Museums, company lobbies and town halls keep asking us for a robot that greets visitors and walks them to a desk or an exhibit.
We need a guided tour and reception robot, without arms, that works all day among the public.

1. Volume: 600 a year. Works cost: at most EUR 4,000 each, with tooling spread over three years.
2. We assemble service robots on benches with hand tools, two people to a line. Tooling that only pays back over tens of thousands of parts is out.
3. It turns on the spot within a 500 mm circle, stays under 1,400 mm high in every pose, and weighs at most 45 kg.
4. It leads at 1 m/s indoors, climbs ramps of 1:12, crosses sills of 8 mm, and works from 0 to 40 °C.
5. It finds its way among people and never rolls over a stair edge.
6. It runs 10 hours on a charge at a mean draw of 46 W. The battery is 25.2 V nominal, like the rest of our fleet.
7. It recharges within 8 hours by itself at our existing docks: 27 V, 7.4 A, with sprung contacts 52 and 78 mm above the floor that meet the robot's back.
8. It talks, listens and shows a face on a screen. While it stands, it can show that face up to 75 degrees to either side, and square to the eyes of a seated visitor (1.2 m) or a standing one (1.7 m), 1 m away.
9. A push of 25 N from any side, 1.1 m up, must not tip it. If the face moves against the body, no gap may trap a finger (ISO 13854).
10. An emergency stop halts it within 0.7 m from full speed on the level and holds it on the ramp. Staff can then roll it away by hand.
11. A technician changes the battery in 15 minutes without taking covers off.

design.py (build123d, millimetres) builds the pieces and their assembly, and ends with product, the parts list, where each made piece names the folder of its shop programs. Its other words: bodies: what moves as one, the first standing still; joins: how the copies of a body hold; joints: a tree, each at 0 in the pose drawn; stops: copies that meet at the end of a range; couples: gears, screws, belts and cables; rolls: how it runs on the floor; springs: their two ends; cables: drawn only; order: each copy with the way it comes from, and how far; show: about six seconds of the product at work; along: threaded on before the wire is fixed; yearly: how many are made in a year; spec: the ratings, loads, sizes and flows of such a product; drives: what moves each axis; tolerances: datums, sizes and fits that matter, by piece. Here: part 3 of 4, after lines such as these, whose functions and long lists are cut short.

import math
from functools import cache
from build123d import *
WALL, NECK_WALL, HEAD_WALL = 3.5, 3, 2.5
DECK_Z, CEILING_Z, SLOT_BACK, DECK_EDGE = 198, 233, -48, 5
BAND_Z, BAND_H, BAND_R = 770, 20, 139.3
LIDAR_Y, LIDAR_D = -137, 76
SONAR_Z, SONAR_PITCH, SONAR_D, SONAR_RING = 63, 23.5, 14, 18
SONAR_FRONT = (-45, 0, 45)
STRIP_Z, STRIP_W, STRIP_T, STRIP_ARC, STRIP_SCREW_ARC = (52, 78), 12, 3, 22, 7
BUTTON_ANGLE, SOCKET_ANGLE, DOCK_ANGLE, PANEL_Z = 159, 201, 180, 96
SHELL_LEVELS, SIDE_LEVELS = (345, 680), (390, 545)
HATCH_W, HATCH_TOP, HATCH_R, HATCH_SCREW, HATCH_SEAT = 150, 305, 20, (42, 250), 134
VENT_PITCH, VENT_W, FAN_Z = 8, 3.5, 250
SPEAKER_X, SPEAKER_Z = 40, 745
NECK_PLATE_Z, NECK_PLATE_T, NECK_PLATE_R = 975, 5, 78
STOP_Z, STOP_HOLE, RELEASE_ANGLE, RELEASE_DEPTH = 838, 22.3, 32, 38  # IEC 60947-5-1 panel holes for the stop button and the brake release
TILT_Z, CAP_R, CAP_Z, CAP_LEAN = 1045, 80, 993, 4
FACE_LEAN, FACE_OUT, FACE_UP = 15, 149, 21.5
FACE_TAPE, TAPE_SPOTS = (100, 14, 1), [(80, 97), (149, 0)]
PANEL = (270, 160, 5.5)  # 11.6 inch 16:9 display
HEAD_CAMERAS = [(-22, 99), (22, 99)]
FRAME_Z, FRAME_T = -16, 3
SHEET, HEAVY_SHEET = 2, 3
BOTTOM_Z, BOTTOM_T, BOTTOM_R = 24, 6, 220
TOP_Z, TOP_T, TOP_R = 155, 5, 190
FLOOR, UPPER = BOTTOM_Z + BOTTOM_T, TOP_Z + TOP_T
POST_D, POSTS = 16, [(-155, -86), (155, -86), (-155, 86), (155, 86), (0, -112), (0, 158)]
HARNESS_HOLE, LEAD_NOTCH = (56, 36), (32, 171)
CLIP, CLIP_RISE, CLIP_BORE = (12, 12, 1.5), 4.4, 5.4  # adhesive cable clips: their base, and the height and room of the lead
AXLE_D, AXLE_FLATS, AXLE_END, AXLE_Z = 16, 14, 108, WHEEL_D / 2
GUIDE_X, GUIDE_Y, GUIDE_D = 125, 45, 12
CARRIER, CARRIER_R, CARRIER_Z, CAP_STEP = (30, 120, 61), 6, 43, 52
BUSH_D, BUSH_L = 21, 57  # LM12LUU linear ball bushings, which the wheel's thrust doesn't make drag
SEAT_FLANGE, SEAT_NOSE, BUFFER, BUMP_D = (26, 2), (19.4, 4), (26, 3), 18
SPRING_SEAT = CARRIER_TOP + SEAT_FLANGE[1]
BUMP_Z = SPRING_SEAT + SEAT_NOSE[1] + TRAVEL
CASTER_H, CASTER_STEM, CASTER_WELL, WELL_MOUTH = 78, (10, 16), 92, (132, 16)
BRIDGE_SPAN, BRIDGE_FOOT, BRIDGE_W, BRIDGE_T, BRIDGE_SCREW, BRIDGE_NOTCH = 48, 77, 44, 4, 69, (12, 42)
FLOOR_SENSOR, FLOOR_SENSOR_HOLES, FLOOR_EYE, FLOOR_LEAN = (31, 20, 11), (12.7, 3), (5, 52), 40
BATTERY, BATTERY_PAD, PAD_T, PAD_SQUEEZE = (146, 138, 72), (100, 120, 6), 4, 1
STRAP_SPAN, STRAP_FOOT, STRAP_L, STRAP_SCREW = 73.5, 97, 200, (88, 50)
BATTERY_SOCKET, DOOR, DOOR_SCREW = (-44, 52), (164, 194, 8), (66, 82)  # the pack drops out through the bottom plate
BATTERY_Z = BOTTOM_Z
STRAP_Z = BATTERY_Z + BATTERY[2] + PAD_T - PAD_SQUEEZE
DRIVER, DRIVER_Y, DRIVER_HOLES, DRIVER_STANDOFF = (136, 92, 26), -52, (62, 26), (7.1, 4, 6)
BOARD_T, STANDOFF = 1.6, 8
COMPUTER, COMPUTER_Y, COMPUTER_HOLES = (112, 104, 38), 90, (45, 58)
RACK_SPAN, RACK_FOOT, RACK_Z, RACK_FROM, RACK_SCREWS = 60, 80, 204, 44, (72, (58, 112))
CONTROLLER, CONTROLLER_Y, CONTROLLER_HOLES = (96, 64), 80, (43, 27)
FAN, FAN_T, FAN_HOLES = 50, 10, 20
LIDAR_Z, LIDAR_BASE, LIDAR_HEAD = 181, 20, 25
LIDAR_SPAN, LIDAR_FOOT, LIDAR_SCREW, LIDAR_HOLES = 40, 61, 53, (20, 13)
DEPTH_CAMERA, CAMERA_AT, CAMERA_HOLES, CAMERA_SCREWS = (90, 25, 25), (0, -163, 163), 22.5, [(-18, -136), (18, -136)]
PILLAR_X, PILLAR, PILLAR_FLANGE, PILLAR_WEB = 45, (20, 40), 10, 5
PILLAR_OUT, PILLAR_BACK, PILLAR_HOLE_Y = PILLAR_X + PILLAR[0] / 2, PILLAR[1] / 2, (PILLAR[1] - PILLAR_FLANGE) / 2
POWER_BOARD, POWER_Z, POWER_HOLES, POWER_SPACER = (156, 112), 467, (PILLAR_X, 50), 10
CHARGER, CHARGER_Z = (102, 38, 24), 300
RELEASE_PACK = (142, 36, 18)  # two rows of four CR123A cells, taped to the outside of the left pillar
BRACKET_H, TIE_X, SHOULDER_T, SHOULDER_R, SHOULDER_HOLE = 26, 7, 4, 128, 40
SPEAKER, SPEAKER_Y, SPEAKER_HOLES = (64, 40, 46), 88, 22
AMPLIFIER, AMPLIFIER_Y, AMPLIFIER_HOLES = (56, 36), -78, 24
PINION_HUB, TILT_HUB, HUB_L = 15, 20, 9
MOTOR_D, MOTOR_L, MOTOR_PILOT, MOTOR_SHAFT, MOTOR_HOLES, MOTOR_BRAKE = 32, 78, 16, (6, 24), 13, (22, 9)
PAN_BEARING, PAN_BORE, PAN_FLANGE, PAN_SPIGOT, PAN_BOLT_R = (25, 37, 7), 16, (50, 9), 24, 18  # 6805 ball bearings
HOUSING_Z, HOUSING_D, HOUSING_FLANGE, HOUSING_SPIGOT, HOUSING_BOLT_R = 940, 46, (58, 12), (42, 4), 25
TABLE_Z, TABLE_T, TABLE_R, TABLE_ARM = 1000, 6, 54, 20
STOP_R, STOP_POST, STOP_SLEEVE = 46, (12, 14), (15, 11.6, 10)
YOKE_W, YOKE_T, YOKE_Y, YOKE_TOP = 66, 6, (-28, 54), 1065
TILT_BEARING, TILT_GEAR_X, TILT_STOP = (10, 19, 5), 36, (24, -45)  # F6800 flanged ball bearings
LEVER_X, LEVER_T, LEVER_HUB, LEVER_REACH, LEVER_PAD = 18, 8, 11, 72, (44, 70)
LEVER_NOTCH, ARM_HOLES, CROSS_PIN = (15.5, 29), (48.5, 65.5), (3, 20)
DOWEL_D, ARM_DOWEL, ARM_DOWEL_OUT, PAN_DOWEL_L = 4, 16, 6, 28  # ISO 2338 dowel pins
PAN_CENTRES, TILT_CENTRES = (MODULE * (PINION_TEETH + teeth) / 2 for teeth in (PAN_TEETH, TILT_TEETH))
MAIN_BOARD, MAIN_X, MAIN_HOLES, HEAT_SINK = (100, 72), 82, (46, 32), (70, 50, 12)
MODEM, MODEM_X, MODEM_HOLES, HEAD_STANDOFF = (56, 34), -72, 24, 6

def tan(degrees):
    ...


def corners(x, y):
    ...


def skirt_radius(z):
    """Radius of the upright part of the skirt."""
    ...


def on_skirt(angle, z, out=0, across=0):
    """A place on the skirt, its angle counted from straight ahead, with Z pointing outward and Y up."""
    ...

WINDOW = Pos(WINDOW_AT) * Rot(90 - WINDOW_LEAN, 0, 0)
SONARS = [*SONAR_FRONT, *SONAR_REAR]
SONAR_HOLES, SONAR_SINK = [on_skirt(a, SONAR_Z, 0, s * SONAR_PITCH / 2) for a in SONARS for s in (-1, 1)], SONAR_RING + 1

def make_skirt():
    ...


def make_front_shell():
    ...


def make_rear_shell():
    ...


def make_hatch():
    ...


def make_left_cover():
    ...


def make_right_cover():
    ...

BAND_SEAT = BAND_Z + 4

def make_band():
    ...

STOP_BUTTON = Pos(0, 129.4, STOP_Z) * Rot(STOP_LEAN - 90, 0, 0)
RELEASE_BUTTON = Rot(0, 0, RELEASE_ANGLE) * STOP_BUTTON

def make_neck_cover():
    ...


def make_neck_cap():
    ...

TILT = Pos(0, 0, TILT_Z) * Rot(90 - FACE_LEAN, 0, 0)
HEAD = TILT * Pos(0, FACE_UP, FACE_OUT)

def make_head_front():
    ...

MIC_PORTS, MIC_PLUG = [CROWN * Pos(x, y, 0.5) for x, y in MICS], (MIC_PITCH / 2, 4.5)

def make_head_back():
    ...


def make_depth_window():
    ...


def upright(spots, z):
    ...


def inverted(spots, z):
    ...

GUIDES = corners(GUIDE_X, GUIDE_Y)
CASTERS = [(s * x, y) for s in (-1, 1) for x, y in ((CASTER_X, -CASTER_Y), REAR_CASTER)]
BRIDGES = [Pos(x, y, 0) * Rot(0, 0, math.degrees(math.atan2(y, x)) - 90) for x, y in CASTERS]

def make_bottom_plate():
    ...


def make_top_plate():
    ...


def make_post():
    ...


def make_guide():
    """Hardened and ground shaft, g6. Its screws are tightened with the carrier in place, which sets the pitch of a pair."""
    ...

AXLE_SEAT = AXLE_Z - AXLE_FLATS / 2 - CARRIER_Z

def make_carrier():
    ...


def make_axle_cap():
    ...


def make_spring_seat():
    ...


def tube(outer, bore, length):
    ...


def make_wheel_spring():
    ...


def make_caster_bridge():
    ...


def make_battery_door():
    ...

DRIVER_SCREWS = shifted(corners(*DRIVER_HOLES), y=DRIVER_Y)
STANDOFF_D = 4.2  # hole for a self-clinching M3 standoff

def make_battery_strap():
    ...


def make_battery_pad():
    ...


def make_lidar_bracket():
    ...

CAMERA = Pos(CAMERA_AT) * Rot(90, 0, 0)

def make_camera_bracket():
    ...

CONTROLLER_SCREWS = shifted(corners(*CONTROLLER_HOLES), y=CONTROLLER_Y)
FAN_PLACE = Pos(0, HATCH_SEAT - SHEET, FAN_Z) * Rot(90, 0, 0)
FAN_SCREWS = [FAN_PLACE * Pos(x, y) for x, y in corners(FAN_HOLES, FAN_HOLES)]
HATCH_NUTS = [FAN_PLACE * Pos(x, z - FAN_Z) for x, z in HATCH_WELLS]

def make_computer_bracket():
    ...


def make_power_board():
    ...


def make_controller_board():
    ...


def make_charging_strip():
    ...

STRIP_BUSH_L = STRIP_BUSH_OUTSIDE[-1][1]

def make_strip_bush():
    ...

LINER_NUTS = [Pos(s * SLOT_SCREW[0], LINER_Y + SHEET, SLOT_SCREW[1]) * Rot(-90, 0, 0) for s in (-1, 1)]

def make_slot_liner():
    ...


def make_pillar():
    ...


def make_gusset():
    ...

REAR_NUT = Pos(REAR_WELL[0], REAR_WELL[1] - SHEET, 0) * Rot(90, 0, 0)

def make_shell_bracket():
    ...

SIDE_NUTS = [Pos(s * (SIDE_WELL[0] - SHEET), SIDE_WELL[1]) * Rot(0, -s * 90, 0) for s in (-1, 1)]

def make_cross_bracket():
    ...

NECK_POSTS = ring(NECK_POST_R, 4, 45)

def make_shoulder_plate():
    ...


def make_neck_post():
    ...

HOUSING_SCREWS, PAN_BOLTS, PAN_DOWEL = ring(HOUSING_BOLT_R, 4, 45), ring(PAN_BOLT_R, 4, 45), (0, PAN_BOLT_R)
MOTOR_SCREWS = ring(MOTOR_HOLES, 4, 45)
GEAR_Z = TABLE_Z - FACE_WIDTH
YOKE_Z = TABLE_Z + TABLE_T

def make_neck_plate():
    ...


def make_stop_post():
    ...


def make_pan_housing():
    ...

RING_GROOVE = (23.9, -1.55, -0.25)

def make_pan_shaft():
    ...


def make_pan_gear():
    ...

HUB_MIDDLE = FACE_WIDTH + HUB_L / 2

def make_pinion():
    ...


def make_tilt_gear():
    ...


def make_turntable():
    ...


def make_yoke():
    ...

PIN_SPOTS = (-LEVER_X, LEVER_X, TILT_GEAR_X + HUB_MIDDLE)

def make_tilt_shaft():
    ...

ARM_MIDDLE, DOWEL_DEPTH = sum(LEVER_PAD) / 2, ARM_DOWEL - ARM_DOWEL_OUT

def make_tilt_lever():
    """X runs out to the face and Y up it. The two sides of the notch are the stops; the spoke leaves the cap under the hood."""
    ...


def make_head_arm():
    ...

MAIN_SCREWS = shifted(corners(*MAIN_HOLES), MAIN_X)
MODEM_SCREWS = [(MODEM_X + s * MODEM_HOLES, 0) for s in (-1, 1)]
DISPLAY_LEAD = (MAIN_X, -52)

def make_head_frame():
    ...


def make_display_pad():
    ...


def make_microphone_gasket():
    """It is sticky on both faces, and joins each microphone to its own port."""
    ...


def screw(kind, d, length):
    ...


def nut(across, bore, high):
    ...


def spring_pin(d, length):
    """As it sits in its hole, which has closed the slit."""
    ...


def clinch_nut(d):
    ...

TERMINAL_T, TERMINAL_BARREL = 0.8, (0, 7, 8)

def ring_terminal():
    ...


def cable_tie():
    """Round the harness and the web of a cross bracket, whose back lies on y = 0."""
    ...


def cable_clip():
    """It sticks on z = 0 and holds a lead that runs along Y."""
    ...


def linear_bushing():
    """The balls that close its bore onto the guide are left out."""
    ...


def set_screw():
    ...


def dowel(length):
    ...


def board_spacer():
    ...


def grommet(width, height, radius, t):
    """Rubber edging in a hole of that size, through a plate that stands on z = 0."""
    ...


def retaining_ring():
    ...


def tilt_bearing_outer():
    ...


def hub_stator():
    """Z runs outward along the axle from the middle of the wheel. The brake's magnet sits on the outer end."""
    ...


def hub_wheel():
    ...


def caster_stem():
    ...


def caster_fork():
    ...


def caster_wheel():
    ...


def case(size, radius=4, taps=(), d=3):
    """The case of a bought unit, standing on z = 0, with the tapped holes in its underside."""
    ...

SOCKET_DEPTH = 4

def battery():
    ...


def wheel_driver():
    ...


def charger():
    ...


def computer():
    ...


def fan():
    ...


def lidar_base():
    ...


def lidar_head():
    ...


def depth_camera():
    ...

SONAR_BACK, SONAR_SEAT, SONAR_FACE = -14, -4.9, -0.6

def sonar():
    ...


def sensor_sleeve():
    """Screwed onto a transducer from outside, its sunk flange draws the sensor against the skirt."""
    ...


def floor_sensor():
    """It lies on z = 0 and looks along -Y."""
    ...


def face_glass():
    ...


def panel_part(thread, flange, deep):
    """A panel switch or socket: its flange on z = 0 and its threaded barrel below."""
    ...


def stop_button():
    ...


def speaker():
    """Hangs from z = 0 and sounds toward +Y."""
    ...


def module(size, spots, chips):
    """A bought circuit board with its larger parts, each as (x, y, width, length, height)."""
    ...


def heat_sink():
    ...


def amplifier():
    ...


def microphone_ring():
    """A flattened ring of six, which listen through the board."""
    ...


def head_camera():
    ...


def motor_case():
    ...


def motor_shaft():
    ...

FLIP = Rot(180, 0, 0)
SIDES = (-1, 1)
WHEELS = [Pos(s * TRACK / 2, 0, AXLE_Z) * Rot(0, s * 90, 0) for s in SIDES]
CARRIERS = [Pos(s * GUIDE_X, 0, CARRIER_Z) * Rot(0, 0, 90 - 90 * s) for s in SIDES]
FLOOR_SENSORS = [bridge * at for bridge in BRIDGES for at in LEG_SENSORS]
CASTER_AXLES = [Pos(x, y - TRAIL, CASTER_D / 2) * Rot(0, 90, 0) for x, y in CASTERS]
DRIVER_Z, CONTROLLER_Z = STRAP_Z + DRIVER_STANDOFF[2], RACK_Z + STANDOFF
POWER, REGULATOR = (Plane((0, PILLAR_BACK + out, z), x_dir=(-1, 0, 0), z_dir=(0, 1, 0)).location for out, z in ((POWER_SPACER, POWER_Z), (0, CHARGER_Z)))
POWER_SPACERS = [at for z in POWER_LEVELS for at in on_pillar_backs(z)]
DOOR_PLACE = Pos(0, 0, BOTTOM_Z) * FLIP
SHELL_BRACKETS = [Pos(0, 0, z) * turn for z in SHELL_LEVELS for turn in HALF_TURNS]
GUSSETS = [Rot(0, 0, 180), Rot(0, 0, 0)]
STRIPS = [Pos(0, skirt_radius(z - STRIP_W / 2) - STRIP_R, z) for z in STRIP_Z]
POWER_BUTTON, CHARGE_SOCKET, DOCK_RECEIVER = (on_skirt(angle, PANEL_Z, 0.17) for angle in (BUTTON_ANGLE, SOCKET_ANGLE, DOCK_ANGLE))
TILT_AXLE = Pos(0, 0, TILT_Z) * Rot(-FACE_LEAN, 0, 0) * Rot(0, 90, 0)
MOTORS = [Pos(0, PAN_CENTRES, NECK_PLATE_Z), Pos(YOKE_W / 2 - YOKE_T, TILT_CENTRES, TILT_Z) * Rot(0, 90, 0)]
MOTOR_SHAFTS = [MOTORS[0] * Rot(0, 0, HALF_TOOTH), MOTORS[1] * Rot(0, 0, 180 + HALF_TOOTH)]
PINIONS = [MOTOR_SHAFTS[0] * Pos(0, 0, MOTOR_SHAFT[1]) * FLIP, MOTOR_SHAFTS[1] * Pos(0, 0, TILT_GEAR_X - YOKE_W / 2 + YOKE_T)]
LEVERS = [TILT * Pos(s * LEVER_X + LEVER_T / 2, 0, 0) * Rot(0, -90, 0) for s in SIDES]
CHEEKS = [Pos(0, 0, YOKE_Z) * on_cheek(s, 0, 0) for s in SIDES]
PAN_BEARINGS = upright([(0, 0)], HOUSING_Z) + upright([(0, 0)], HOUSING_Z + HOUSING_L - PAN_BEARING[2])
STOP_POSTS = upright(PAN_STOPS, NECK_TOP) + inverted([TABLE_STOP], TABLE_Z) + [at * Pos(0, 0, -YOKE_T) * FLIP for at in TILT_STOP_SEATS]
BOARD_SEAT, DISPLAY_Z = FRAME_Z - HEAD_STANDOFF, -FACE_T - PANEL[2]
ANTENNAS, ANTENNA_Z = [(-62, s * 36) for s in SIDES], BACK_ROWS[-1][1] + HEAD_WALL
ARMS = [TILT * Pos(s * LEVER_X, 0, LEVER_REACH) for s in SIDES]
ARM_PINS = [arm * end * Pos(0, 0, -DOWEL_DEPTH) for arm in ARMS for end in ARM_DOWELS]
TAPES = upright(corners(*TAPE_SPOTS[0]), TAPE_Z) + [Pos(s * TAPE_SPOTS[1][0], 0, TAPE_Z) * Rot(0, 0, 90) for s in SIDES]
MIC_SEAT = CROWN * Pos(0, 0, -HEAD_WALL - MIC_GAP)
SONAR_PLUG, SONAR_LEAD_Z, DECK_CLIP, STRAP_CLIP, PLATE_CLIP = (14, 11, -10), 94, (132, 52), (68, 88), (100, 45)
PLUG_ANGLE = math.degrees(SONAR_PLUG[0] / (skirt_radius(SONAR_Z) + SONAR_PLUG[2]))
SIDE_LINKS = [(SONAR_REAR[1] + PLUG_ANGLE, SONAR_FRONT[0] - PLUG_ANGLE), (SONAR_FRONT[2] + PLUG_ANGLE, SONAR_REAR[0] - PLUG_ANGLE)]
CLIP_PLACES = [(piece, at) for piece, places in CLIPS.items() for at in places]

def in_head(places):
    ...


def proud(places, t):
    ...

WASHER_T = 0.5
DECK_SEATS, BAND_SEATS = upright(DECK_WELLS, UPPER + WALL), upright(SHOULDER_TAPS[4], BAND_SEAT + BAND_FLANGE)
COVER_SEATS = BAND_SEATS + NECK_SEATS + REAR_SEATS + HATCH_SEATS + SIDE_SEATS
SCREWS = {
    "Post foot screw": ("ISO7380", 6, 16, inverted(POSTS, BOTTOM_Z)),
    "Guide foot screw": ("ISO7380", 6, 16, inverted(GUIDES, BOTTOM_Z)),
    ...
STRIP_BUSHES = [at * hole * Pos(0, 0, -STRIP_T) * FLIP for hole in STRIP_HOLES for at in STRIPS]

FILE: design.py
TERMINALS, BARE_SEATS = proud(STRIP_BUSHES[:2], STRIP_BUSH_L), proud(STRIP_BUSHES[2:], STRIP_BUSH_L)
STRIP_NUTS = proud(TERMINALS, TERMINAL_T) + BARE_SEATS
CLINCH_NUTS = HATCH_NUTS + LINER_NUTS + [at * REAR_NUT for at in SHELL_BRACKETS] + [Pos(0, 0, z) * at for z in SIDE_LEVELS for at in SIDE_NUTS]
FAN_NUTS = [at * Pos(0, 0, -SHEET) * FLIP for at in FAN_SCREWS]
SET_SCREWS = [at * Pos(PINION_HUB / 2, 0, HUB_MIDDLE) * Rot(0, 90, 0) for at in PINIONS]
CROSS_PINS = [TILT_AXLE * Pos(CROSS_PIN[1] / 2, 0, z) * Rot(0, -90, 0) for z in PIN_SPOTS]


def copies(part, places):
    return [at * part for at in places]


def screws(name):
    *size, places = SCREWS[name]
    return copies(screw(*size), places)


if __name__ == "__main__":
    assembly = Compound(children=[
        Pos() * make_skirt(),  # Skirt-1
        Pos() * make_front_shell(),  # Front shell-1
        Pos() * make_rear_shell(),  # Rear shell-1
        Pos() * make_hatch(),  # Hatch-1
        Pos() * make_left_cover(),  # Left cover-1
        Pos() * make_right_cover(),  # Right cover-1
        Pos() * make_slot_liner(),  # Slot liner-1
        Pos() * make_band(),  # Band-1
        Pos() * make_neck_cover(),  # Neck cover-1
        Pos() * make_neck_cap(),  # Neck cap-1
        HEAD * face_glass(),  # Face window-1
        *copies(case(FACE_TAPE, 0.5), in_head(TAPES)),  # Face tape
        HEAD * make_head_front(),  # Head front-1
        HEAD * make_head_back(),  # Head back-1
        WINDOW * make_depth_window(),  # Depth window-1

        Pos(0, 0, BOTTOM_Z) * make_bottom_plate(),  # Bottom plate-1
        Pos(0, 0, TOP_Z) * make_top_plate(),  # Top plate-1
        *copies(make_post(), upright(POSTS, FLOOR)),  # Post
        *copies(make_guide(), upright(GUIDES, FLOOR)),  # Guide
        *copies(make_carrier(), CARRIERS),  # Carrier
        *copies(make_axle_cap(), proud(CARRIERS, AXLE_SEAT + AXLE_FLATS)),  # Axle cap
        *copies(linear_bushing(), upright(GUIDES, CARRIER_Z)),  # Linear bushing
        *copies(make_spring_seat(), upright(GUIDES, CARRIER_Z + BUSH_L)),  # Spring seat
        *copies(make_wheel_spring(), upright(GUIDES, SPRING_SEAT)),  # Wheel spring
        *copies(tube(BUFFER[0], GUIDE_D - 0.5, BUFFER[1]), upright(GUIDES, FLOOR)),  # Rubber buffer
        *copies(tube(BUMP_D, GUIDE_D - 0.5, TOP_Z - BUMP_Z), upright(GUIDES, BUMP_Z)),  # Bump stop
        *copies(hub_stator(), WHEELS),  # Hub motor stator
        *copies(hub_wheel(), WHEELS),  # Hub motor wheel
        *copies(make_caster_bridge(), BRIDGES),  # Caster bridge
        *copies(caster_stem(), BRIDGES),  # Caster stem
        *copies(nut(16, CASTER_STEM[0], 11.4), proud(BRIDGES, CASTER_H + BRIDGE_T)),  # Caster nut
        *copies(caster_fork(), upright(CASTERS, 0)),  # Caster fork
        *copies(caster_wheel(), CASTER_AXLES),  # Caster wheel

        DOOR_PLACE * make_battery_door(),  # Battery door-1
        Pos(0, 0, BATTERY_Z) * battery(),  # Battery-1
        Pos(0, 0, STRAP_Z - PAD_T) * make_battery_pad(),  # Battery pad-1
        Pos() * make_battery_strap(),  # Battery strap-1
        *copies(tube(STANDOFF_D, 3, STANDOFF), upright(CONTROLLER_SCREWS, RACK_Z)),  # Standoff
        *copies(tube(*DRIVER_STANDOFF), upright(DRIVER_SCREWS, STRAP_Z)),  # Driver standoff
        Pos(0, DRIVER_Y, DRIVER_Z) * wheel_driver(),  # Wheel driver-1
        *copies(board_spacer(), POWER_SPACERS),  # Board spacer
        POWER * make_power_board(),  # Power board-1
        REGULATOR * charger(),  # Charge regulator-1
        Pos(-PILLAR_OUT, 0, POWER_Z) * Rot(0, -90, 0) * case(RELEASE_PACK),  # Release battery-1
        *copies(floor_sensor(), FLOOR_SENSORS),  # Floor sensor
        Pos(0, 0, TOP_Z) * grommet(*HARNESS_HOLE, 12, TOP_T),  # Harness grommet-1
        Pos(0, COMPUTER_Y, UPPER) * computer(),  # Navigation computer-1
        Pos() * make_computer_bracket(),  # Computer bracket-1
        Pos(0, CONTROLLER_Y, CONTROLLER_Z) * make_controller_board(),  # Controller board-1
        FAN_PLACE * fan(),  # Fan-1
        *copies(clinch_nut(3), FAN_NUTS),  # Fan nut
        Pos(0, LIDAR_Y, 0) * make_lidar_bracket(),  # Lidar bracket-1
        Pos(0, LIDAR_Y, LIDAR_Z) * lidar_base(),  # Lidar base-1
        Pos(0, LIDAR_Y, LIDAR_Z + LIDAR_BASE) * lidar_head(),  # Lidar head-1
        Pos() * make_camera_bracket(),  # Camera bracket-1
        CAMERA * depth_camera(),  # Depth camera-1
        *copies(sonar(), [on_skirt(a, SONAR_Z) for a in SONARS]),  # Ultrasonic sensor
        *copies(sensor_sleeve(), SONAR_HOLES),  # Sensor sleeve
        *copies(make_charging_strip(), STRIPS),  # Charging strip
        *copies(make_strip_bush(), STRIP_BUSHES),  # Strip bush
        *copies(ring_terminal(), TERMINALS),  # Ring terminal
        *copies(nut(5.5, 3, 4), STRIP_NUTS),  # Strip nut
        POWER_BUTTON * panel_part(19, 22, 30),  # Power button-1
        POWER_BUTTON * Pos(0, 0, -WALL - 0.65) * FLIP * nut(22, 19, 3),  # Power button nut-1
        CHARGE_SOCKET * panel_part(16, 20, 22),  # Charge socket-1
        CHARGE_SOCKET * Pos(0, 0, -WALL - 0.55) * FLIP * nut(19, 16, 3),  # Charge socket nut-1
        DOCK_RECEIVER * panel_part(12, 16, 20),  # Dock receiver-1
        DOCK_RECEIVER * Pos(0, 0, -WALL - 0.5) * FLIP * nut(15, 12, 3),  # Dock receiver nut-1

        *copies(make_pillar(), upright([(-PILLAR_X, 0), (PILLAR_X, 0)], UPPER)),  # Pillar
        *copies(make_gusset(), GUSSETS),  # Gusset
        *copies(make_shell_bracket(), SHELL_BRACKETS),  # Shell bracket
        *copies(make_cross_bracket(), [Pos(0, 0, z) for z in SIDE_LEVELS]),  # Cross bracket
        *copies(cable_tie(), [Pos(0, PILLAR[1] / 2 + SHEET, z) for z in SIDE_LEVELS]),  # Cable tie
        *copies(cable_clip(), [at for _, at in CLIP_PLACES]),  # Cable clip
        *copies(clinch_nut(4), CLINCH_NUTS),  # Clinch nut
        *copies(tube(10, 5.3, WASHER_T), DECK_SEATS),  # Deck washer
        *copies(tube(9, 4.3, WASHER_T), COVER_SEATS),  # Cover washer
        Pos(0, 0, BAND_Z) * make_shoulder_plate(),  # Shoulder plate-1
        Pos(0, 0, BAND_Z) * grommet(SHOULDER_HOLE, SHOULDER_HOLE, SHOULDER_HOLE / 2, SHOULDER_T),  # Shoulder grommet-1
        *copies(speaker(), upright([(-SPEAKER_X, SPEAKER_Y), (SPEAKER_X, SPEAKER_Y)], BAND_Z)),  # Speaker
        Pos(0, AMPLIFIER_Y, BAND_SEAT) * amplifier(),  # Amplifier-1
        *copies(make_neck_post(), upright(NECK_POSTS, BAND_SEAT)),  # Neck post
        STOP_BUTTON * stop_button(),  # Stop button-1
        STOP_BUTTON * Pos(0, 0, -NECK_WALL - 0.9) * FLIP * nut(26, 22, 4),  # Stop button nut-1
        RELEASE_BUTTON * panel_part(22, 25, RELEASE_DEPTH),  # Release button-1
        RELEASE_BUTTON * Pos(0, 0, -NECK_WALL - 0.9) * FLIP * nut(26, 22, 4),  # Release button nut-1

        Pos(0, 0, NECK_PLATE_Z) * make_neck_plate(),  # Neck plate-1
        Pos(0, 0, HOUSING_Z) * make_pan_housing(),  # Pan housing-1
        *copies(tube(PAN_BEARING[1], 28.9, PAN_BEARING[2]), PAN_BEARINGS),  # Pan bearing outer ring
        *copies(tube(28.8, PAN_BEARING[0], PAN_BEARING[2]), PAN_BEARINGS),  # Pan bearing inner ring
        Pos(0, 0, HOUSING_Z) * make_pan_shaft(),  # Pan shaft-1
        Pos(0, 0, HOUSING_Z + RING_GROOVE[1] + 0.05) * retaining_ring(),  # Retaining ring-1
        Pos(*PAN_DOWEL, GEAR_Z - PAN_FLANGE[1]) * dowel(PAN_DOWEL_L),  # Pan dowel-1
        Pos(0, 0, GEAR_Z) * make_pan_gear(),  # Pan gear-1
        Pos(0, 0, TABLE_Z) * make_turntable(),  # Turntable-1
        *copies(make_stop_post(), STOP_POSTS),  # Stop post
        *copies(tube(*STOP_SLEEVE), proud(STOP_POSTS[2:], STOP_POST[1] - STOP_SLEEVE[2])),  # Stop sleeve
        *copies(motor_case(), MOTORS),  # Neck motor
        *copies(motor_shaft(), MOTOR_SHAFTS),  # Neck motor shaft
        *copies(make_pinion(), PINIONS),  # Pinion
        *copies(set_screw(), SET_SCREWS),  # Set screw
        Pos(0, 0, YOKE_Z) * make_yoke(),  # Yoke-1
        *copies(tilt_bearing_outer(), CHEEKS),  # Tilt bearing outer ring
        *copies(tube(13, TILT_BEARING[0], TILT_BEARING[2]), proud(CHEEKS, 1 - TILT_BEARING[2])),  # Tilt bearing inner ring
        TILT_AXLE * make_tilt_shaft(),  # Tilt shaft-1
        TILT_AXLE * Pos(0, 0, TILT_GEAR_X) * make_tilt_gear(),  # Tilt gear-1
        *copies(make_tilt_lever(), LEVERS),  # Tilt lever
        *copies(spring_pin(*CROSS_PIN), CROSS_PINS),  # Cross pin

        *copies(make_head_arm(), ARMS),  # Head arm
        *copies(dowel(ARM_DOWEL), ARM_PINS),  # Arm dowel
        HEAD * MIC_SEAT * microphone_ring(),  # Microphone ring-1
        HEAD * MIC_SEAT * make_microphone_gasket(),  # Microphone gasket-1
        HEAD * Pos(0, 0, FRAME_Z - FRAME_T) * make_head_frame(),  # Head frame-1
        *copies(tube(STANDOFF_D, 3, HEAD_STANDOFF), in_head(inverted(MAIN_SCREWS + MODEM_SCREWS, FRAME_Z))),  # Head standoff
        HEAD * Pos(MAIN_X, 0, BOARD_SEAT) * FLIP * module(MAIN_BOARD, corners(*MAIN_HOLES), [(0, 0, 24, 24, 2), (-45, 0, 10, 54, 9), (0, 31, 70, 8, 6), (0, -31, 70, 8, 6)]),  # Interaction board-1
        HEAD * Pos(MAIN_X, 0, BOARD_SEAT - BOARD_T - 2) * FLIP * heat_sink(),  # Heat sink-1
        HEAD * Pos(MODEM_X, 0, BOARD_SEAT) * FLIP * module(MODEM, [(-MODEM_HOLES, 0), (MODEM_HOLES, 0)], [(0, 0, 32, 30, 5)]),  # Modem-1
        *copies(head_camera(), in_head(upright(HEAD_CAMERAS, FRAME_Z))),  # Head camera
        HEAD * Pos(0, 0, DISPLAY_Z) * case(PANEL, 1),  # Display-1
        *copies(make_display_pad(), in_head(upright([(-125, 0), (125, 0)], FRAME_Z))),  # Display pad
        *copies(case((46, 14, 0.8), 1), in_head(upright(ANTENNAS, ANTENNA_Z))),  # Antenna

        *screws("Post foot screw"),  # Post foot screw
        *screws("Guide foot screw"),  # Guide foot screw
        *screws("Top plate screw"),  # Top plate screw
        *screws("Axle clamp screw"),  # Axle clamp screw
        *screws("Bridge screw"),  # Bridge screw
        *screws("Strap screw"),  # Strap screw
        *screws("Door screw"),  # Door screw
        *screws("Driver screw"),  # Driver screw
        *screws("Charger screw"),  # Charger screw
        *screws("Floor sensor screw"),  # Floor sensor screw
        *screws("Power board screw"),  # Power board screw
        *screws("Pillar foot screw"),  # Pillar foot screw
        *screws("Gusset screw"),  # Gusset screw
        *screws("Pillar screw"),  # Pillar screw
        *screws("Computer screw"),  # Computer screw
        *screws("Bracket screw"),  # Bracket screw
        *screws("Fan screw"),  # Fan screw
        *screws("Controller screw"),  # Controller screw
        *screws("Lidar screw"),  # Lidar screw
        *screws("Depth camera screw"),  # Depth camera screw
        *screws("Strip screw"),  # Strip screw
        *screws("Deck screw"),  # Deck screw
        *screws("Liner screw"),  # Liner screw
        *screws("Neck post foot screw"),  # Neck post foot screw
        *screws("Speaker screw"),  # Speaker screw
        *screws("Amplifier screw"),  # Amplifier screw
        *screws("Shoulder screw"),  # Shoulder screw
        *screws("Band screw"),  # Band screw
        *screws("Housing screw"),  # Housing screw
        *screws("Pan motor screw"),  # Pan motor screw
        *screws("Neck plate screw"),  # Neck plate screw
        *screws("Neck cover screw"),  # Neck cover screw
        *screws("Pan stop screw"),  # Pan stop screw
        *screws("Tilt stop screw"),  # Tilt stop screw
        *screws("Yoke screw"),  # Yoke screw
        *screws("Tilt motor screw"),  # Tilt motor screw
        *screws("Cap screw"),  # Cap screw
        *screws("Head board screw"),  # Head board screw
        *screws("Head camera screw"),  # Head camera screw
        *screws("Head arm screw"),  # Head arm screw
        *screws("Head screw"),  # Head screw
        *screws("Side cover screw"),  # Side cover screw
        *screws("Slot end screw"),  # Slot end screw
        *screws("Front shell screw"),  # Front shell screw
        *screws("Rear shell screw"),  # Rear shell screw
        *screws("Hatch screw"),  # Hatch screw
    ])


# ---------------------------------------------------------------- Electrics

# Plugs of the two boards: their middle on the board, and their height. No lead fits another's socket, unless both carry the same
POWER_PLUGS = {"battery": (-62, 26, 16), "driver": (-62, -30, 16), "charger": (-20, 46, 10), "button": (-2, 46, 10), "stop": (16, 46, 7), "neck": (32.5, 44, 7),
               "computer": (68, 22, 7), "head": (68, 4, 7), "amplifier": (68, -14, 7), "controller": (23, -47, 7), "wheel bus": (2, -47, 7), "brakes": (-16, -47, 6),
               "release": (13, -31, 7), "release battery": (68, -32, 7)}
CONTROLLER_PLUGS = {"power": (16, -26, 7), "computer": (-16, -26, 7), "sonar": (-42, 4, 7), "fan": (22, 26, 7), "floor": (-42, -12, 7)}


def lead(d, colour, *route):
    """A cable along straight runs with rounded corners. A point is (x, y, z) on the frame, or (body, x, y, z)."""
    bodies = [p[0] if isinstance(p[0], str) else "frame" for p in route]
    points = [Vector(tuple(p)[-3:]) for p in route]
    ways = [(b - a).normalized() for a, b in zip(points, points[1:])]
    through = [(bodies[0], points[0], ways[0])]
    for body, point, before, after in zip(bodies[1:], points[1:], ways, ways[1:]):
        turn = before.get_angle(after)
        back = max(3.3 * d * tan(turn / 2), 2)
        through += [(body, point - before * back, before), (body, point + after * back, after)] if turn > 0.5 else [(body, point, after)]
    through.append((bodies[-1], points[-1], ways[-1]))
    return {"d": d, "finish": colour + " plastic", "through": [[body, [round(v, 1) for v in point], [round(v, 3) for v in way]] for body, point, way in through]}


def from_power(plug, out=66, dx=0):
    """Out of a plug of the power board, to y = out."""
    x, y, high = POWER_PLUGS[plug]
    start = point(POWER, x + dx, y, BOARD_T + high)
    return [start, (start[0], out, start[2])]


def to_controller(plug, z=244):
    x, y, high = CONTROLLER_PLUGS[plug]
    return [(x, CONTROLLER_Y + y, z), (x, CONTROLLER_Y + y, CONTROLLER_Z + BOARD_T + high)]

def point(place, x=0, y=0, z=0):
    return tuple((place * Pos(x, y, z)).position)


def on_head(x, y, z):
    return ("head", *point(HEAD, x, y, z))


def down_to_the_base(x, y, end, out=66):
    """From behind the power board, between the pillars and through the grommet of the top plate, to the height end."""
    return [(x, out, 370), (x, out, 280), (x, y, 225), (x, y, end)]


def up_to_the_neck(x, y, top, out=66):
    """From behind the power board through the grommet of the shoulder plate, to the height top."""
    return [(2 * x, out, 590), (x, y, 690), (x, y, top)]


def up_the_skirt(side, lane):
    """The skirt's leads rise with it through the deck, and are plugged in from behind after it is lowered."""
    x = side * (66 + 5 * lane)
    return [(x, 130, 178), (x, 130, 212), (x, 100, 250)]


def from_panel(place, tail):
    """From the tail of button or socket up through its notch in the top plate."""
    x, y, z = point(place, z=LEAD_NOTCH[1] + 9 - skirt_radius(PANEL_Z))
    return [point(place, z=-tail), (x, y, z), (x, y, 178)]


def to_regulator(x, out):
    return [(x, out, CHARGER_Z), (x, PILLAR_BACK + CHARGER[2], CHARGER_Z)]


def strip_lead(colour, k):
    angle = 180 + STRIP_SCREW_ARC - 3 * k
    return lead(2.5, colour, point(TERMINALS[k], *TERMINAL_BARREL), point(TERMINALS[k], 0, 7, 18), point(on_skirt(angle, 146, -24)), point(on_skirt(angle, 178, -36)),
                (-64, 160, 178), *up_the_skirt(-1, k + 1), *to_regulator(-6 * k - 16, 84))


def up_the_neck(tier, x, y):
    """From under the pan shaft, through its bore and between the levers, into the head. The largest plug, the RJ45, is threaded first.
    A loop there lets the head frame be plugged in before it goes on its dowels."""
    lane, z, end, up = 5 * tier, -31 - 4 * tier, MAIN_X - 28 + 5 * tier, ARM_MIDDLE - FACE_UP
    return [(x, y, 880), (x, y, HOUSING_Z - 8), ("turret", x, y, 1019), ("turret", lane, -14, 1041), ("turret", *point(TILT, lane, 26, 32)),
            on_head(lane, up, LEVER_REACH - FACE_OUT), on_head(lane, up, z), on_head(lane, 4, z), on_head(-31, 4, z), on_head(-31, 60, z), on_head(end, 60, -27),
            on_head(end, MAIN_BOARD[1] / 2 - 1, -27)]


def from_floor_sensor(k, plug):
    """Out of one of the two sockets in the back of a floor sensor, and up over the top of its bridge."""
    back = [point(FLOOR_SENSORS[k], 4 * plug, FLOOR_SENSOR[1] + out, FLOOR_SENSOR[2] / 2) for out in (0, 14)]
    return [*back, (*back[1][:2], 104)]


def floor_link(a, b, *between):
    return lead(2.5, "grey", *from_floor_sensor(a, -1), *between, *from_floor_sensor(b, 1)[::-1])


def from_sonar(angle, side, z):
    across, up, out = SONAR_PLUG
    return [point(on_skirt(angle, SONAR_Z, out), side * across, rise) for rise in (up, z - SONAR_Z)]


def in_skirt(angle, z=SONAR_LEAD_Z, depth=0):
    """Where the clips inside the skirt hold a lead, or so much deeper."""
    return point(on_skirt(angle, z, -WALL - CLIP_RISE - depth))


def front_link(a, b):
    return lead(2.5, "grey", *from_sonar(a, 1, SONAR_LEAD_Z), *[in_skirt((a + b) / 2 + k * 5) for k in SIDES], *from_sonar(b, -1, SONAR_LEAD_Z)[::-1])


def side_link(side):
    """Up the wall, along under the deck and down again: the top plate lies between it and the wheel."""
    ends = []
    for angle, way in zip(SIDE_LINKS[side > 0], (1, -1)):
        over = (side * DECK_CLIP[0], -side * way * 96, DECK_Z - WALL - CLIP_RISE)
        ends.append([from_sonar(angle - way * PLUG_ANGLE, way, SONAR_Z)[0], in_skirt(angle, 84), in_skirt(angle, 126, 3), in_skirt(angle, 170, 21), over])
    return lead(2.5, "grey", *ends[0], *ends[1][::-1])


def motor_lead(side):
    body, x, clip = "left carrier" if side < 0 else "right carrier", side * (STRAP_SPAN + 9.5), side * (STRAP_SPAN + SHEET + CLIP_RISE)
    return lead(5, "black", (body, side * AXLE_END, 0, AXLE_Z), (body, x, 0, AXLE_Z), (body, x, -30, AXLE_Z), (clip, -54, STRAP_CLIP[1]), (clip, -91, STRAP_CLIP[1]), (clip, -91, 146),
                (side * 40, -91, 146), (side * 40, -91, DRIVER_PLUGS[1]))


def brake_lead(side):
    body, x, clip = "left carrier" if side < 0 else "right carrier", side * (STRAP_SPAN + 18), side * (STRAP_SPAN + SHEET + CLIP_RISE)
    return lead(2.5, "orange", *from_power("brakes", 58, -2 * side), *down_to_the_base(4 * side, 10, 142, 58), (side * 70, 50, 142), (clip, 86, 120), (clip, 86, STRAP_CLIP[1]),
                (clip, 54, STRAP_CLIP[1]), (body, x, 30, AXLE_Z), (body, x, 4.5, AXLE_Z), (body, side * AXLE_END, 4.5, AXLE_Z))


COMPUTER_FACE, DRIVER_PLUGS = COMPUTER_Y - COMPUTER[1] / 2, (DRIVER_Y + DRIVER[1] / 2 - 7, DRIVER_Z + 13)
UNDER_PLATE, AMPLIFIER_PLUGS, MOTOR_END = TOP_Z - CLIP_RISE, (AMPLIFIER_Y + 13, BAND_SEAT + 12 + BOARD_T), NECK_PLATE_Z - MOTOR_L - MOTOR_BRAKE[1]
PACK_PLUG, TILT_PLUG = (BATTERY[1] / 2 - SOCKET_DEPTH, BATTERY_Z + BATTERY_SOCKET[1]), YOKE_W / 2 - YOKE_T - MOTOR_L + 6

# Rails
#   Pack, 25.2 V (21 to 29.4), 23.8 Ah, with its own 40 A protection. A 30 A blade fuse feeds all that drives or computes; only charging and the hand release have fuses beside it.
#   Motor rail, pack volts, 24 A peak (wheels 2 x 10 N m at 17.2 rad/s and 80 per cent from 21 V: 20.4 A; neck 3 A): 30 A relay, XT60 plugs, leads of 4 mm2.
#     With the relay open, a diode returns the wheels' braking current to the pack.
#   Switched rail, pack volts, 4.1 A peak: from the main fuse through a 5 A fuse, the power button and a cut-off at 21 V to three converters and the stop rail.
#   Stop rail, pack volts, 0.6 A: through the closed contacts of stop button and release button, and the watchdog's switch, to the relay's coil, the precharge and both wheel brakes.
#     The precharge, 22 ohms and a 0.14 A PTC, has 0.2 s before the relay closes; into a short the PTC trips, and the main fuse then takes the whole rail away.
#     The watchdog is a monostable that the controller must retrigger every 47 ms. It, the stop button, the power button, a flat pack or a blown main fuse open the relay and put the brakes on:
#     2 x 2.5 N m stop it from 1.2 m/s in 0.39 m, or 0.55 m with the delays of watchdog and brakes, and hold it on 10 degrees.
#   Hand release, pack volts, 0.5 A: straight from the pack through a 2 A fuse, or from the release battery, each behind its own diode.
#     While the button on the neck is held, its contacts feed both brakes and open the stop rail,
#     whatever the other buttons and the controller do, and 15 N roll the robot. What the cut-off leaves in a flat pack is good for an hour of that,
#     and the release battery for about three. The controller reports when that runs low.
#   12 V, 2 A: navigation computer, which feeds lidar and depth camera by USB.  12 V, 3 A: head and amplifier.  5 V, 2 A: controller, sensor bus, fan.
#   Charge, 27 V, 4.7 A from a 7.4 A supply: strips or socket, charge regulator (29.4 V, 4 A), 7.5 A fuse, pack.
#     The regulator reports a live input to the controller, which then keeps the brakes on and lets computers and screen sleep; only the dock can be left.
# Loads
#   Hub motors, Hall sensors and encoders: wheel driver, one lead each through the axle; the driver hangs on the motor rail and the CAN bus. It brakes with 2 m/s2 and corners with 1.2 at most.
#   Wheel brakes, 24 V 5 W each: brake output of the power board, one lead each through the axle. The controller lets them off only to drive.
#   Pan and tilt motors with their drivers, brakes and absolute encoders: motor rail behind a 3 A fuse and CAN, chained from pan to tilt, where the bus is terminated.
#   Stop button: first contact in the stop rail, second to the controller.  Release button: one lead of six cores to the power board.
#   Five ultrasonic sensors and the dock receiver: one RS485 chain from the controller.  Eight floor sensors: a second chain.
#     They find an edge 69 or more before a caster does (45 while it swivels round), forward or backward and at any angle.
#     Backward, within 1 m of mapped stairs, and over floor that the depth camera has not yet seen, the controller keeps to 0.3 m/s, from which it stops in 38.
#   Display, two cameras, microphones, modem: interaction board, which has Ethernet to the computer and line audio to the amplifier and its two speakers.
# Most leads are cables of several cores, each with its keyed plug; the plugs are left out
CABLES = [
    *[lead(4, colour, *from_power("battery", 72, dx), *down_to_the_base(-19 - dx, 4, 138, 72), (-44 - dx, 80, 138), (-44 - dx, 108, 138), (-44 - dx, 108, PACK_PLUG[1]), (-44 - dx, *PACK_PLUG))
      for colour, dx in (("red", 3.6), ("black", -3.6))],
    *[lead(4, colour, *from_power("driver", 66, dx), *down_to_the_base(-9 - dx, *DRIVER_PLUGS)) for colour, dx in (("red", 3.6), ("black", -3.6))],
    lead(2.5, "yellow", *from_power("wheel bus", 62), *down_to_the_base(12, *DRIVER_PLUGS, 62)),
    *[motor_lead(s) for s in SIDES], *[brake_lead(s) for s in SIDES],
    lead(3.5, "red", *from_power("charger", 78), (22, 78, 370), *to_regulator(24, 78)),
    lead(3.5, "black", *from_power("button", 84), (40, 84, 370), (40, 84, 320), *up_the_skirt(1, 0)[::-1], *from_panel(POWER_BUTTON, 30)[::-1]),
    lead(4, "black", *from_panel(CHARGE_SOCKET, 22), *up_the_skirt(-1, 0), *to_regulator(-32, 80)),
    strip_lead("black", 0), strip_lead("red", 1),
    # Round the edge of the power board to the release battery
    lead(2.5, "red", *from_power("release battery", 54),
         *[(x, y, POWER_Z + POWER_PLUGS["release battery"][1]) for x, y in ((-88, 54), (-88, 0), (-PILLAR_OUT - RELEASE_PACK[2], 0))]),
    lead(3.5, "red", *from_power("computer", 56), *down_to_the_base(-28, 22, 174, 56), (-28, COMPUTER_FACE, 174)),
    lead(3.5, "grey", *from_power("controller", 54), (16, 54, 370), to_controller("power")[1]),
    lead(2.5, "grey", (28, COMPUTER_FACE, 186), (28, 24, 186), (28, 24, 240), *to_controller("computer", 240)),
    lead(2, "red", (22, HATCH_SEAT - SHEET - FAN_T, FAN_Z - 6), *to_controller("fan", FAN_Z - 6)),
    lead(3.5, "black", (0, LIDAR_Y + LIDAR_D / 2, 187), (0, -40, 187), (0, COMPUTER_FACE, 187)),
    lead(3.5, "black", point(CAMERA, 34, 6), point(CAMERA, 34, 6, -60), (20, -40, 176), (20, COMPUTER_FACE, 176)),
    lead(2.5, "grey", *to_controller("sonar", 236)[::-1], (-84, 90, 236), (-84, 110, 180), point(on_skirt(225, 176, -30)), point(on_skirt(223, 130, -18)),
         point(on_skirt(225, SONAR_Z, -10), -14, 33), point(on_skirt(225, SONAR_Z, -10), -14, 11)),
    *[front_link(a, b) for a, b in zip(SONAR_FRONT, SONAR_FRONT[1:])], *[side_link(s) for s in SIDES],
    lead(2.5, "grey", point(on_skirt(135, SONAR_Z, -10), 14, 11), point(on_skirt(135, SONAR_Z, -10), 14, 59), point(on_skirt(160, 122, -18)), point(DOCK_RECEIVER, 0, 26, -31),
         point(DOCK_RECEIVER, z=-31), point(DOCK_RECEIVER, z=-20)),
    lead(2.5, "grey", *to_controller("floor", 232)[::-1], (-10, 13, 232), (-10, 13, 126), (-PLATE_CLIP[0], 13, 126), (-PLATE_CLIP[0], 22, UNDER_PLATE), (-PLATE_CLIP[0], 70, UNDER_PLATE),
         *from_floor_sensor(2, 1)[::-1]),
    *[floor_link(a, b) for a, b in ((2, 3), (6, 7), (4, 5), (5, 0), (0, 1))], floor_link(3, 6, (0, 176, 104)),
    floor_link(7, 4, (PLATE_CLIP[0], 70, UNDER_PLATE), (PLATE_CLIP[0], -70, UNDER_PLATE)),
    lead(4, "orange", *from_power("release", 78), *up_to_the_neck(-14, -8, 806, 78), point(RELEASE_BUTTON, z=-RELEASE_DEPTH - 24), point(RELEASE_BUTTON, z=-RELEASE_DEPTH)),
    lead(3.5, "yellow", *from_power("stop", 58), *up_to_the_neck(-6, 11, 798, 58), point(STOP_BUTTON, z=-66), point(STOP_BUTTON, z=-36)),
    lead(3.5, "black", *from_power("neck", 58), *up_to_the_neck(-12, 6, 826, 58), (-5, PAN_CENTRES, 866), (-5, PAN_CENTRES, MOTOR_END)),
    lead(3.5, "black", (5, PAN_CENTRES, MOTOR_END), (5, PAN_CENTRES, 866), (-3, 3, 866), (-3, 3, HOUSING_Z - 8), ("turret", -3, 3, 1016), ("turret", -3, 11.5, 1034),
         ("turret", -3, 11.5, 1078), ("turret", TILT_PLUG, TILT_CENTRES, 1078), ("turret", TILT_PLUG, TILT_CENTRES, TILT_Z + MOTOR_D / 2 - 1)),
    lead(3.5, "red", *from_power("head", 64), *up_to_the_neck(4, 10, 810, 64), *up_the_neck(1, 3, 3)),
    lead(4, "blue", (8, COMPUTER_FACE, 188), (8, 2, 188), (8, 2, 290), *[(0, PILLAR_BACK - 2.1, z) for z in (SIDE_LEVELS[0] - 25, SIDE_LEVELS[1] + 25)], (8, 2, 640), (8, 2, 810),
         *up_the_neck(0, 3, -3)),
    lead(3.5, "grey", *from_power("amplifier", 72), *up_to_the_neck(12, 8, 804, 72), (15, AMPLIFIER_PLUGS[0], 804), (15, *AMPLIFIER_PLUGS)),
    lead(2.5, "green", (-15, *AMPLIFIER_PLUGS), (-15, AMPLIFIER_PLUGS[0], 830), (-75, -60, 830), (-75, 10, 830), (-3, -3, 850), *up_the_neck(-1, -3, -3)),
    *[lead(2.5, "white", (s * 5, *AMPLIFIER_PLUGS), (s * 5, AMPLIFIER_PLUGS[0], 800), (s * 5, -11, 800), (s * 5, -11, SPEAKER_Z), (s * 24, 4, SPEAKER_Z), (s * 24, SPEAKER_Y - SPEAKER[1] / 2, SPEAKER_Z))
      for s in SIDES],
    lead(2.5, "grey", on_head(*point(MIC_SEAT, *MIC_PLUG, -BOARD_T - 4)), on_head(MIC_PLUG[0], 92, -24), on_head(-60, 84, -24), on_head(-60, 54, -24), on_head(60, 76, -24),
         on_head(MAIN_X + 26, 76, -27), on_head(MAIN_X + 26, MAIN_BOARD[1] / 2 - 1, -27)),
    *[lead(2, "black", on_head(x, y, FRAME_Z), on_head(x, y, -27), on_head(MAIN_X + x / 2, 66, -27), on_head(MAIN_X + x / 2, MAIN_BOARD[1] / 2 - 1, -27)) for x, y in HEAD_CAMERAS],
    # The display's flat lead lies in front of the frame: it is plugged into the display while the face is held a hand's width off
    lead(1, "black", on_head(-90, DISPLAY_LEAD[1], DISPLAY_Z), on_head(-90, DISPLAY_LEAD[1], -12), on_head(*DISPLAY_LEAD, -12), on_head(*DISPLAY_LEAD, -27),
         on_head(MAIN_X, 1 - MAIN_BOARD[1] / 2, -27)),
    lead(2.5, "black", on_head(MODEM_X + 16, -12, -26.5), on_head(-38, -24, -26.5), on_head(0, -24, -26.5), on_head(MAIN_X - MAIN_BOARD[0] / 2, -24, -26.5)),
    *[lead(1.2, "black", on_head(x, y, ANTENNA_Z + 0.8), on_head(x, y, -32), on_head(-120, y, -30), on_head(-120, row, -26.5), on_head(end, row, -26.5), on_head(end, stop, -26.5))
      for (x, y), row, end, stop in zip(ANTENNAS, (-62, -26), (MAIN_X - 28, MODEM_X), (1 - MAIN_BOARD[1] / 2, -15))],
]


# ---------------------------------------------------------------- Product

def made(name, material, finish, **more):
    return {name: {"folder": name.lower().replace(" ", "_").replace("-", "_"), "material": material, "finish": finish, **more}}


def bought(name, what, finish=None, grams=None, **more):
    return {name: {"bought": what, **({"finish": finish} if finish else {}), **({"grams": grams} if grams else {}), **more}}


def threads(d, spots, z0, z1, male=False):
    pitch = {3: 0.5, 4: 0.7, 5: 0.8, 10: 1.5}.get(d, 1)
    return [{"male": male, "d": d, "pitch": pitch, "from": [x, y, z0], "to": [x, y, z1]} for x, y in spots]


def some(name, *numbers):
    return [f"{name}-{k}" for k in numbers]


def every(name, count=None):
    return some(name, *range(1, (count or len(SCREWS[name][3])) + 1))


def outward(place):
    return [round(v, 4) for v in Plane(place).z_dir]


def put(names, way=None, travel=40, **more):
    return {"put": [names] if isinstance(names, str) else names, **({"from": list(way), "travel": travel} if way else {}), **more}


def each(name, places, travel, sign=1, numbers=None):
    """Steps that bring copies in along their own axes; those that come the same way share a step."""
    ways = {}
    for k, place in enumerate(places, 1):
        if not numbers or k in numbers:
            ways.setdefault(tuple(sign * v + 0 for v in outward(place)), []).append(f"{name}-{k}")
    return [put(names, way, travel) for way, names in ways.items()]


def driven(name, *numbers):
    return each(name, SCREWS[name][3], SCREWS[name][2] + 1, numbers=numbers)


def group(name, steps, way, travel):
    return [{"group": name, "steps": steps}, put("@" + name, way, travel)]


UP, DOWN, AHEAD, BEHIND, LEFT, RIGHT = (0, 0, 1), (0, 0, -1), (0, -1, 0), (0, 1, 0), (-1, 0, 0), (1, 0, 0)
OUT_OF_FACE, INTO_FACE = outward(HEAD), outward(HEAD * FLIP)
WHITE, GREY, BLACK, STEEL_PAINT = "#f4f4f4 plastic", "#b0b0b2 plastic", "#1c1c1c plastic", "dark grey paint"
ALU, SHEET_ALU, SHEET_STEEL, PLATE = "aluminium 6061-T6", "aluminium 5052-H32", "steel DC01", "mild steel S235"
HUB_MOTOR = "hub servo motor 5.5 inch 24 V 150 W, 5 N m rated, 10 N m peak, rubber tyre, Hall sensors, 1024-line encoder and spring-applied brake 2.5 N m"
NECK_MOTOR = "planetary gear servo motor 32 mm 24 V 15 W 45:1, 1.5 N m rated, 3 N m peak, CAN driver, absolute encoder and spring-applied brake 0.06 N m"
CASTER, LIDAR = "swivel caster 63 mm with M10 stem and ball bearings, polyurethane, 40 kg", "lidar scanner 360 degrees 12 m, 5 V 2 W, with spindle motor and encoder"
TILT_BEARINGS = "flanged ball bearing F6800ZZ 10x19x5"
CASTER_NAMES = ("front left", "rear left", "front right", "rear right")
HANDS = ("left", "right")
# Machine screws come with thread lock. Next to a moulding, which that would craze, they have a nylon patch, a wave washer or a lock nut
LOCKS = {**dict.fromkeys(("Slot end screw", "Cap screw", "Fan screw"), " with nylon patch"),
         **dict.fromkeys(("Deck screw", "Band screw", "Neck cover screw", "Rear shell screw", "Hatch screw", "Side cover screw", "Strip screw"), "")}

PIECES = {}
for entry in [
    *[made(name, "ABS", WHITE) for name in ("Skirt", "Front shell", "Rear shell", "Hatch", "Neck cover", "Neck cap", "Head front", "Head back")],
    *[made(name, "ABS", GREY) for name in ("Left cover", "Right cover", "Band")],
    # The depth window is dark, and passes infrared
    made("Depth window", "acrylic", BLACK),
    made("Slot liner", SHEET_ALU, "white paint"),
    *[made(name, PLATE, STEEL_PAINT) for name in ("Bottom plate", "Top plate", "Shoulder plate")],
    *[made(name, PLATE, "zinc steel") for name in ("Caster bridge", "Gusset", "Battery door")],
    *[made(name, SHEET_STEEL, "zinc steel") for name in ("Battery strap", "Lidar bracket", "Camera bracket", "Computer bracket", "Shell bracket", "Cross bracket")],
    *[made(name, ALU, "aluminium") for name in ("Post", "Carrier", "Axle cap", "Neck post", "Neck plate", "Stop post", "Pan housing", "Pan shaft", "Turntable", "Yoke", "Tilt lever", "Head arm")],
    made("Guide", "hardened shaft steel", "steel"), made("Pillar", "aluminium 6063-T6", "aluminium"), made("Head frame", SHEET_ALU, "aluminium"),
    *[made(name, "steel C45", "blackened steel") for name in ("Pan gear", "Tilt gear", "Pinion", "Tilt shaft")],
    made("Spring seat", "acetal (POM)", "white plastic"),
    made("Wheel spring", "spring steel", "blackened steel"), made("Charging strip", "brass C260", "nickel"),
    made("Strip bush", "brass C360", "nickel"),
    *[made(name, "foam", "black foam") for name in ("Battery pad", "Display pad", "Microphone gasket")],
    *[made(name, "FR4", "green plastic") for name in ("Power board", "Controller board")],
    bought("Hub motor stator", HUB_MOTOR, "steel", 1700), bought("Hub motor wheel", HUB_MOTOR, "black rubber", 1550),
    bought("Caster stem", CASTER, "zinc steel", 35, threads=threads(CASTER_STEM[0], [(0, 0)], CASTER_H, CASTER_H + CASTER_STEM[1], True)),
    bought("Caster nut", "ISO7040 M10"), bought("Caster fork", CASTER, "zinc steel", 80), bought("Caster wheel", CASTER, "grey rubber", 70),
    bought("Battery", "lithium-ion battery pack 7S7P 18650 of 3.4 Ah, 25.2 V 23.8 Ah, with 40 A protection board and thermistor", "blue plastic", 2800),
    bought("Wheel driver", "two-channel servo driver 24 V, 15 A a channel and 30 A peak, CAN", "black anodised aluminium", 430),
    bought("Charge regulator", "lithium charge regulator, two blocked inputs 27 V, output 29.4 V 4 A, with input-present signal", "aluminium", 130),
    bought("Release battery", "primary lithium battery pack of eight CR123A in series, 24 V 1.4 Ah, with resettable fuse, lead and adhesive foam tape", "blue plastic", 150),
    bought("Navigation computer", "navigation computer 12 V 15 W with heat sink", "black anodised aluminium", 560),
    bought("Fan", "fan 50 x 10, 5 V 0.6 W", BLACK, 20),
    bought("Lidar base", LIDAR, BLACK, 130, threads=threads(3, corners(*LIDAR_HOLES), 0, 7)), bought("Lidar head", LIDAR, BLACK, 60),
    bought("Depth camera", "stereo depth camera, USB 5 V 2 W", "aluminium", 75, threads=threads(3, [(-CAMERA_HOLES, 0), (CAMERA_HOLES, 0)], 0, 7)),
    bought("Ultrasonic sensor", "ultrasonic range sensor with two M14x1 transducers, RS485, 5 V 0.1 W", "#dcdcdc paint", 22,
           threads=threads(SONAR_D, [(s * SONAR_PITCH / 2, 0) for s in SIDES], SONAR_SEAT, SONAR_FACE, True)),
    bought("Sensor sleeve", "flanged sleeve nut M14x1 for a transducer", "#d0d0d0 plastic", material="PA6", threads=threads(SONAR_D, [(0, 0)], SONAR_SEAT + 0.4, -0.2)),
    bought("Floor sensor", "infrared time-of-flight cliff sensor with a narrow beam, RS485, 5 V 0.1 W", BLACK, 10),
    bought("Dock receiver", "infrared docking receiver M12x1, RS485, 5 V 0.1 W", BLACK, 8, threads=threads(12, [(0, 0)], 0, -14, True)),
    bought("Dock receiver nut", "panel nut M12x1", BLACK, 1, threads=threads(12, [(0, 0)], 0, 3)),
    bought("Face window", "toughened cover glass 2 mm, back-printed black, clear over display and cameras", "#1c1c1c paint", material="glass"),
    bought("Face tape", "double-sided foam tape 100 x 14 x 1", "black foam", material="foam"),
    bought("Power button", "latching push button switch 19 mm, 36 V 5 A", "stainless steel", 25, threads=threads(19, [(0, 0)], 0, -14, True)),
    bought("Power button nut", "panel nut M19x1", "nickel", 4, threads=threads(19, [(0, 0)], 0, 3)),
    bought("Charge socket", "charge socket GX16, two poles, 7 A", "nickel", 14, threads=threads(16, [(0, 0)], 0, -14, True)),
    bought("Charge socket nut", "panel nut M16x1", "nickel", 3, threads=threads(16, [(0, 0)], 0, 3)),
    bought("Stop button", "emergency stop button 22 mm, latching, two closed contacts, 30 V 3 A", "red plastic", 55, threads=threads(22, [(0, 0)], 0, -16, True)),
    bought("Stop button nut", "panel nut M22x1", BLACK, 3, threads=threads(22, [(0, 0)], 0, 4)),
    bought("Release button", "momentary push button switch 22 mm, two open contacts and one closed, 36 V 3 A", "stainless steel", 35, threads=threads(22, [(0, 0)], 0, -14, True)),
    bought("Release button nut", "panel nut M22x1", BLACK, 3, threads=threads(22, [(0, 0)], 0, 4)),
    bought("Speaker", "boxed speaker 4 ohm 5 W", BLACK, 150, threads=threads(4, [(-SPEAKER_HOLES, -8), (SPEAKER_HOLES, -8)], 0, -7)),
    bought("Amplifier", "class D amplifier module 12 V 2 x 5 W", "green plastic", 30),
    bought("Neck motor", NECK_MOTOR, "steel", 295, threads=threads(3, MOTOR_SCREWS, 0, -7)), bought("Neck motor shaft", NECK_MOTOR, "steel", 10),
    bought("Pan bearing outer ring", "BEARING 6805"), bought("Pan bearing inner ring", "BEARING 6805"),
    bought("Tilt bearing outer ring", TILT_BEARINGS, "steel", 4), bought("Tilt bearing inner ring", TILT_BEARINGS, "steel", 2),
    bought("Retaining ring", "retaining ring DIN 471 25x1.2", "blackened steel", 2, material="spring steel", flexible=True),
    bought("Stop sleeve", "rubber sleeve 11.6 x 15 x 10", "black rubber", material="rubber NBR"),
    bought("Cable tie", "cable tie 3.5 mm", BLACK, material="PA6"), bought("Ring terminal", "angled ring terminal M3 for 1.5 mm2", "nickel", material="copper"),
    bought("Cable clip", "self-adhesive cable clip 12 x 12 for leads to 5 mm", BLACK, material="PA6"),
    bought("Rubber buffer", "rubber washer 11.5 x 26 x 3", "black rubber", material="rubber NBR"), bought("Bump stop", "rubber sleeve 11.5 x 18 x 35", "black rubber", material="rubber NBR"),
    bought("Linear bushing", "linear ball bushing LM12LUU 12x21x57, sealed", "steel", 80),
    bought("Harness grommet", "rubber grommet 56 x 36", "black rubber", material="rubber EPDM"), bought("Shoulder grommet", "rubber grommet 40", "black rubber", material="rubber EPDM"),
    bought("Microphone ring", "six-microphone ring array, USB 5 V 0.5 W", "green plastic", 6),
    bought("Interaction board", "Android main board with wireless LAN, 12 V 7 W", "green plastic", 95),
    bought("Heat sink", "heat sink 70 x 50 x 12 with thermal tape", "black anodised aluminium", material="aluminium 6063-T6"),
    bought("Modem", "4G modem module, USB 5 V 1.5 W", "green plastic", 20), bought("Antenna", "adhesive flat antenna", BLACK, 2),
    bought("Head camera", "camera module 2 MP, USB 5 V 0.6 W", BLACK, 6), bought("Display", "11.6 inch IPS display with touch layer, 12 V 4 W", BLACK, 380),
    bought("Board spacer", "hexagon spacer M3x10, male and female, with thread lock", "nickel", 2, threads=threads(3, [(0, 0)], 0, -6, True) + threads(3, [(0, 0)], POWER_SPACER, 3)),
    bought("Standoff", "STANDOFF M3x8"), bought("Head standoff", "STANDOFF M3x6"), bought("Driver standoff", "STANDOFF M4x6"),
    bought("Clinch nut", "CLINCH M4"), bought("Fan nut", "CLINCH M3"), bought("Strip nut", "ISO10511 M3"), bought("Deck washer", "DIN137 M5"), bought("Cover washer", "DIN137 M4"),
    bought("Set screw", "ISO4026 M4x5 with thread lock"),
    bought("Cross pin", "slotted spring pin ISO 8752 3x20", "blackened steel", material="spring steel"),
    bought("Pan dowel", f"ISO2338 {DOWEL_D}x{PAN_DOWEL_L}"), bought("Arm dowel", f"ISO2338 {DOWEL_D}x{ARM_DOWEL}"),
    *[bought(name, f"{kind} {d}x{length}" if kind == "TAPPING" else f"{kind} M{d}x{length}{LOCKS.get(name, ' with thread lock')}") for name, (kind, d, length, _) in SCREWS.items()],
]:
    PIECES |= entry
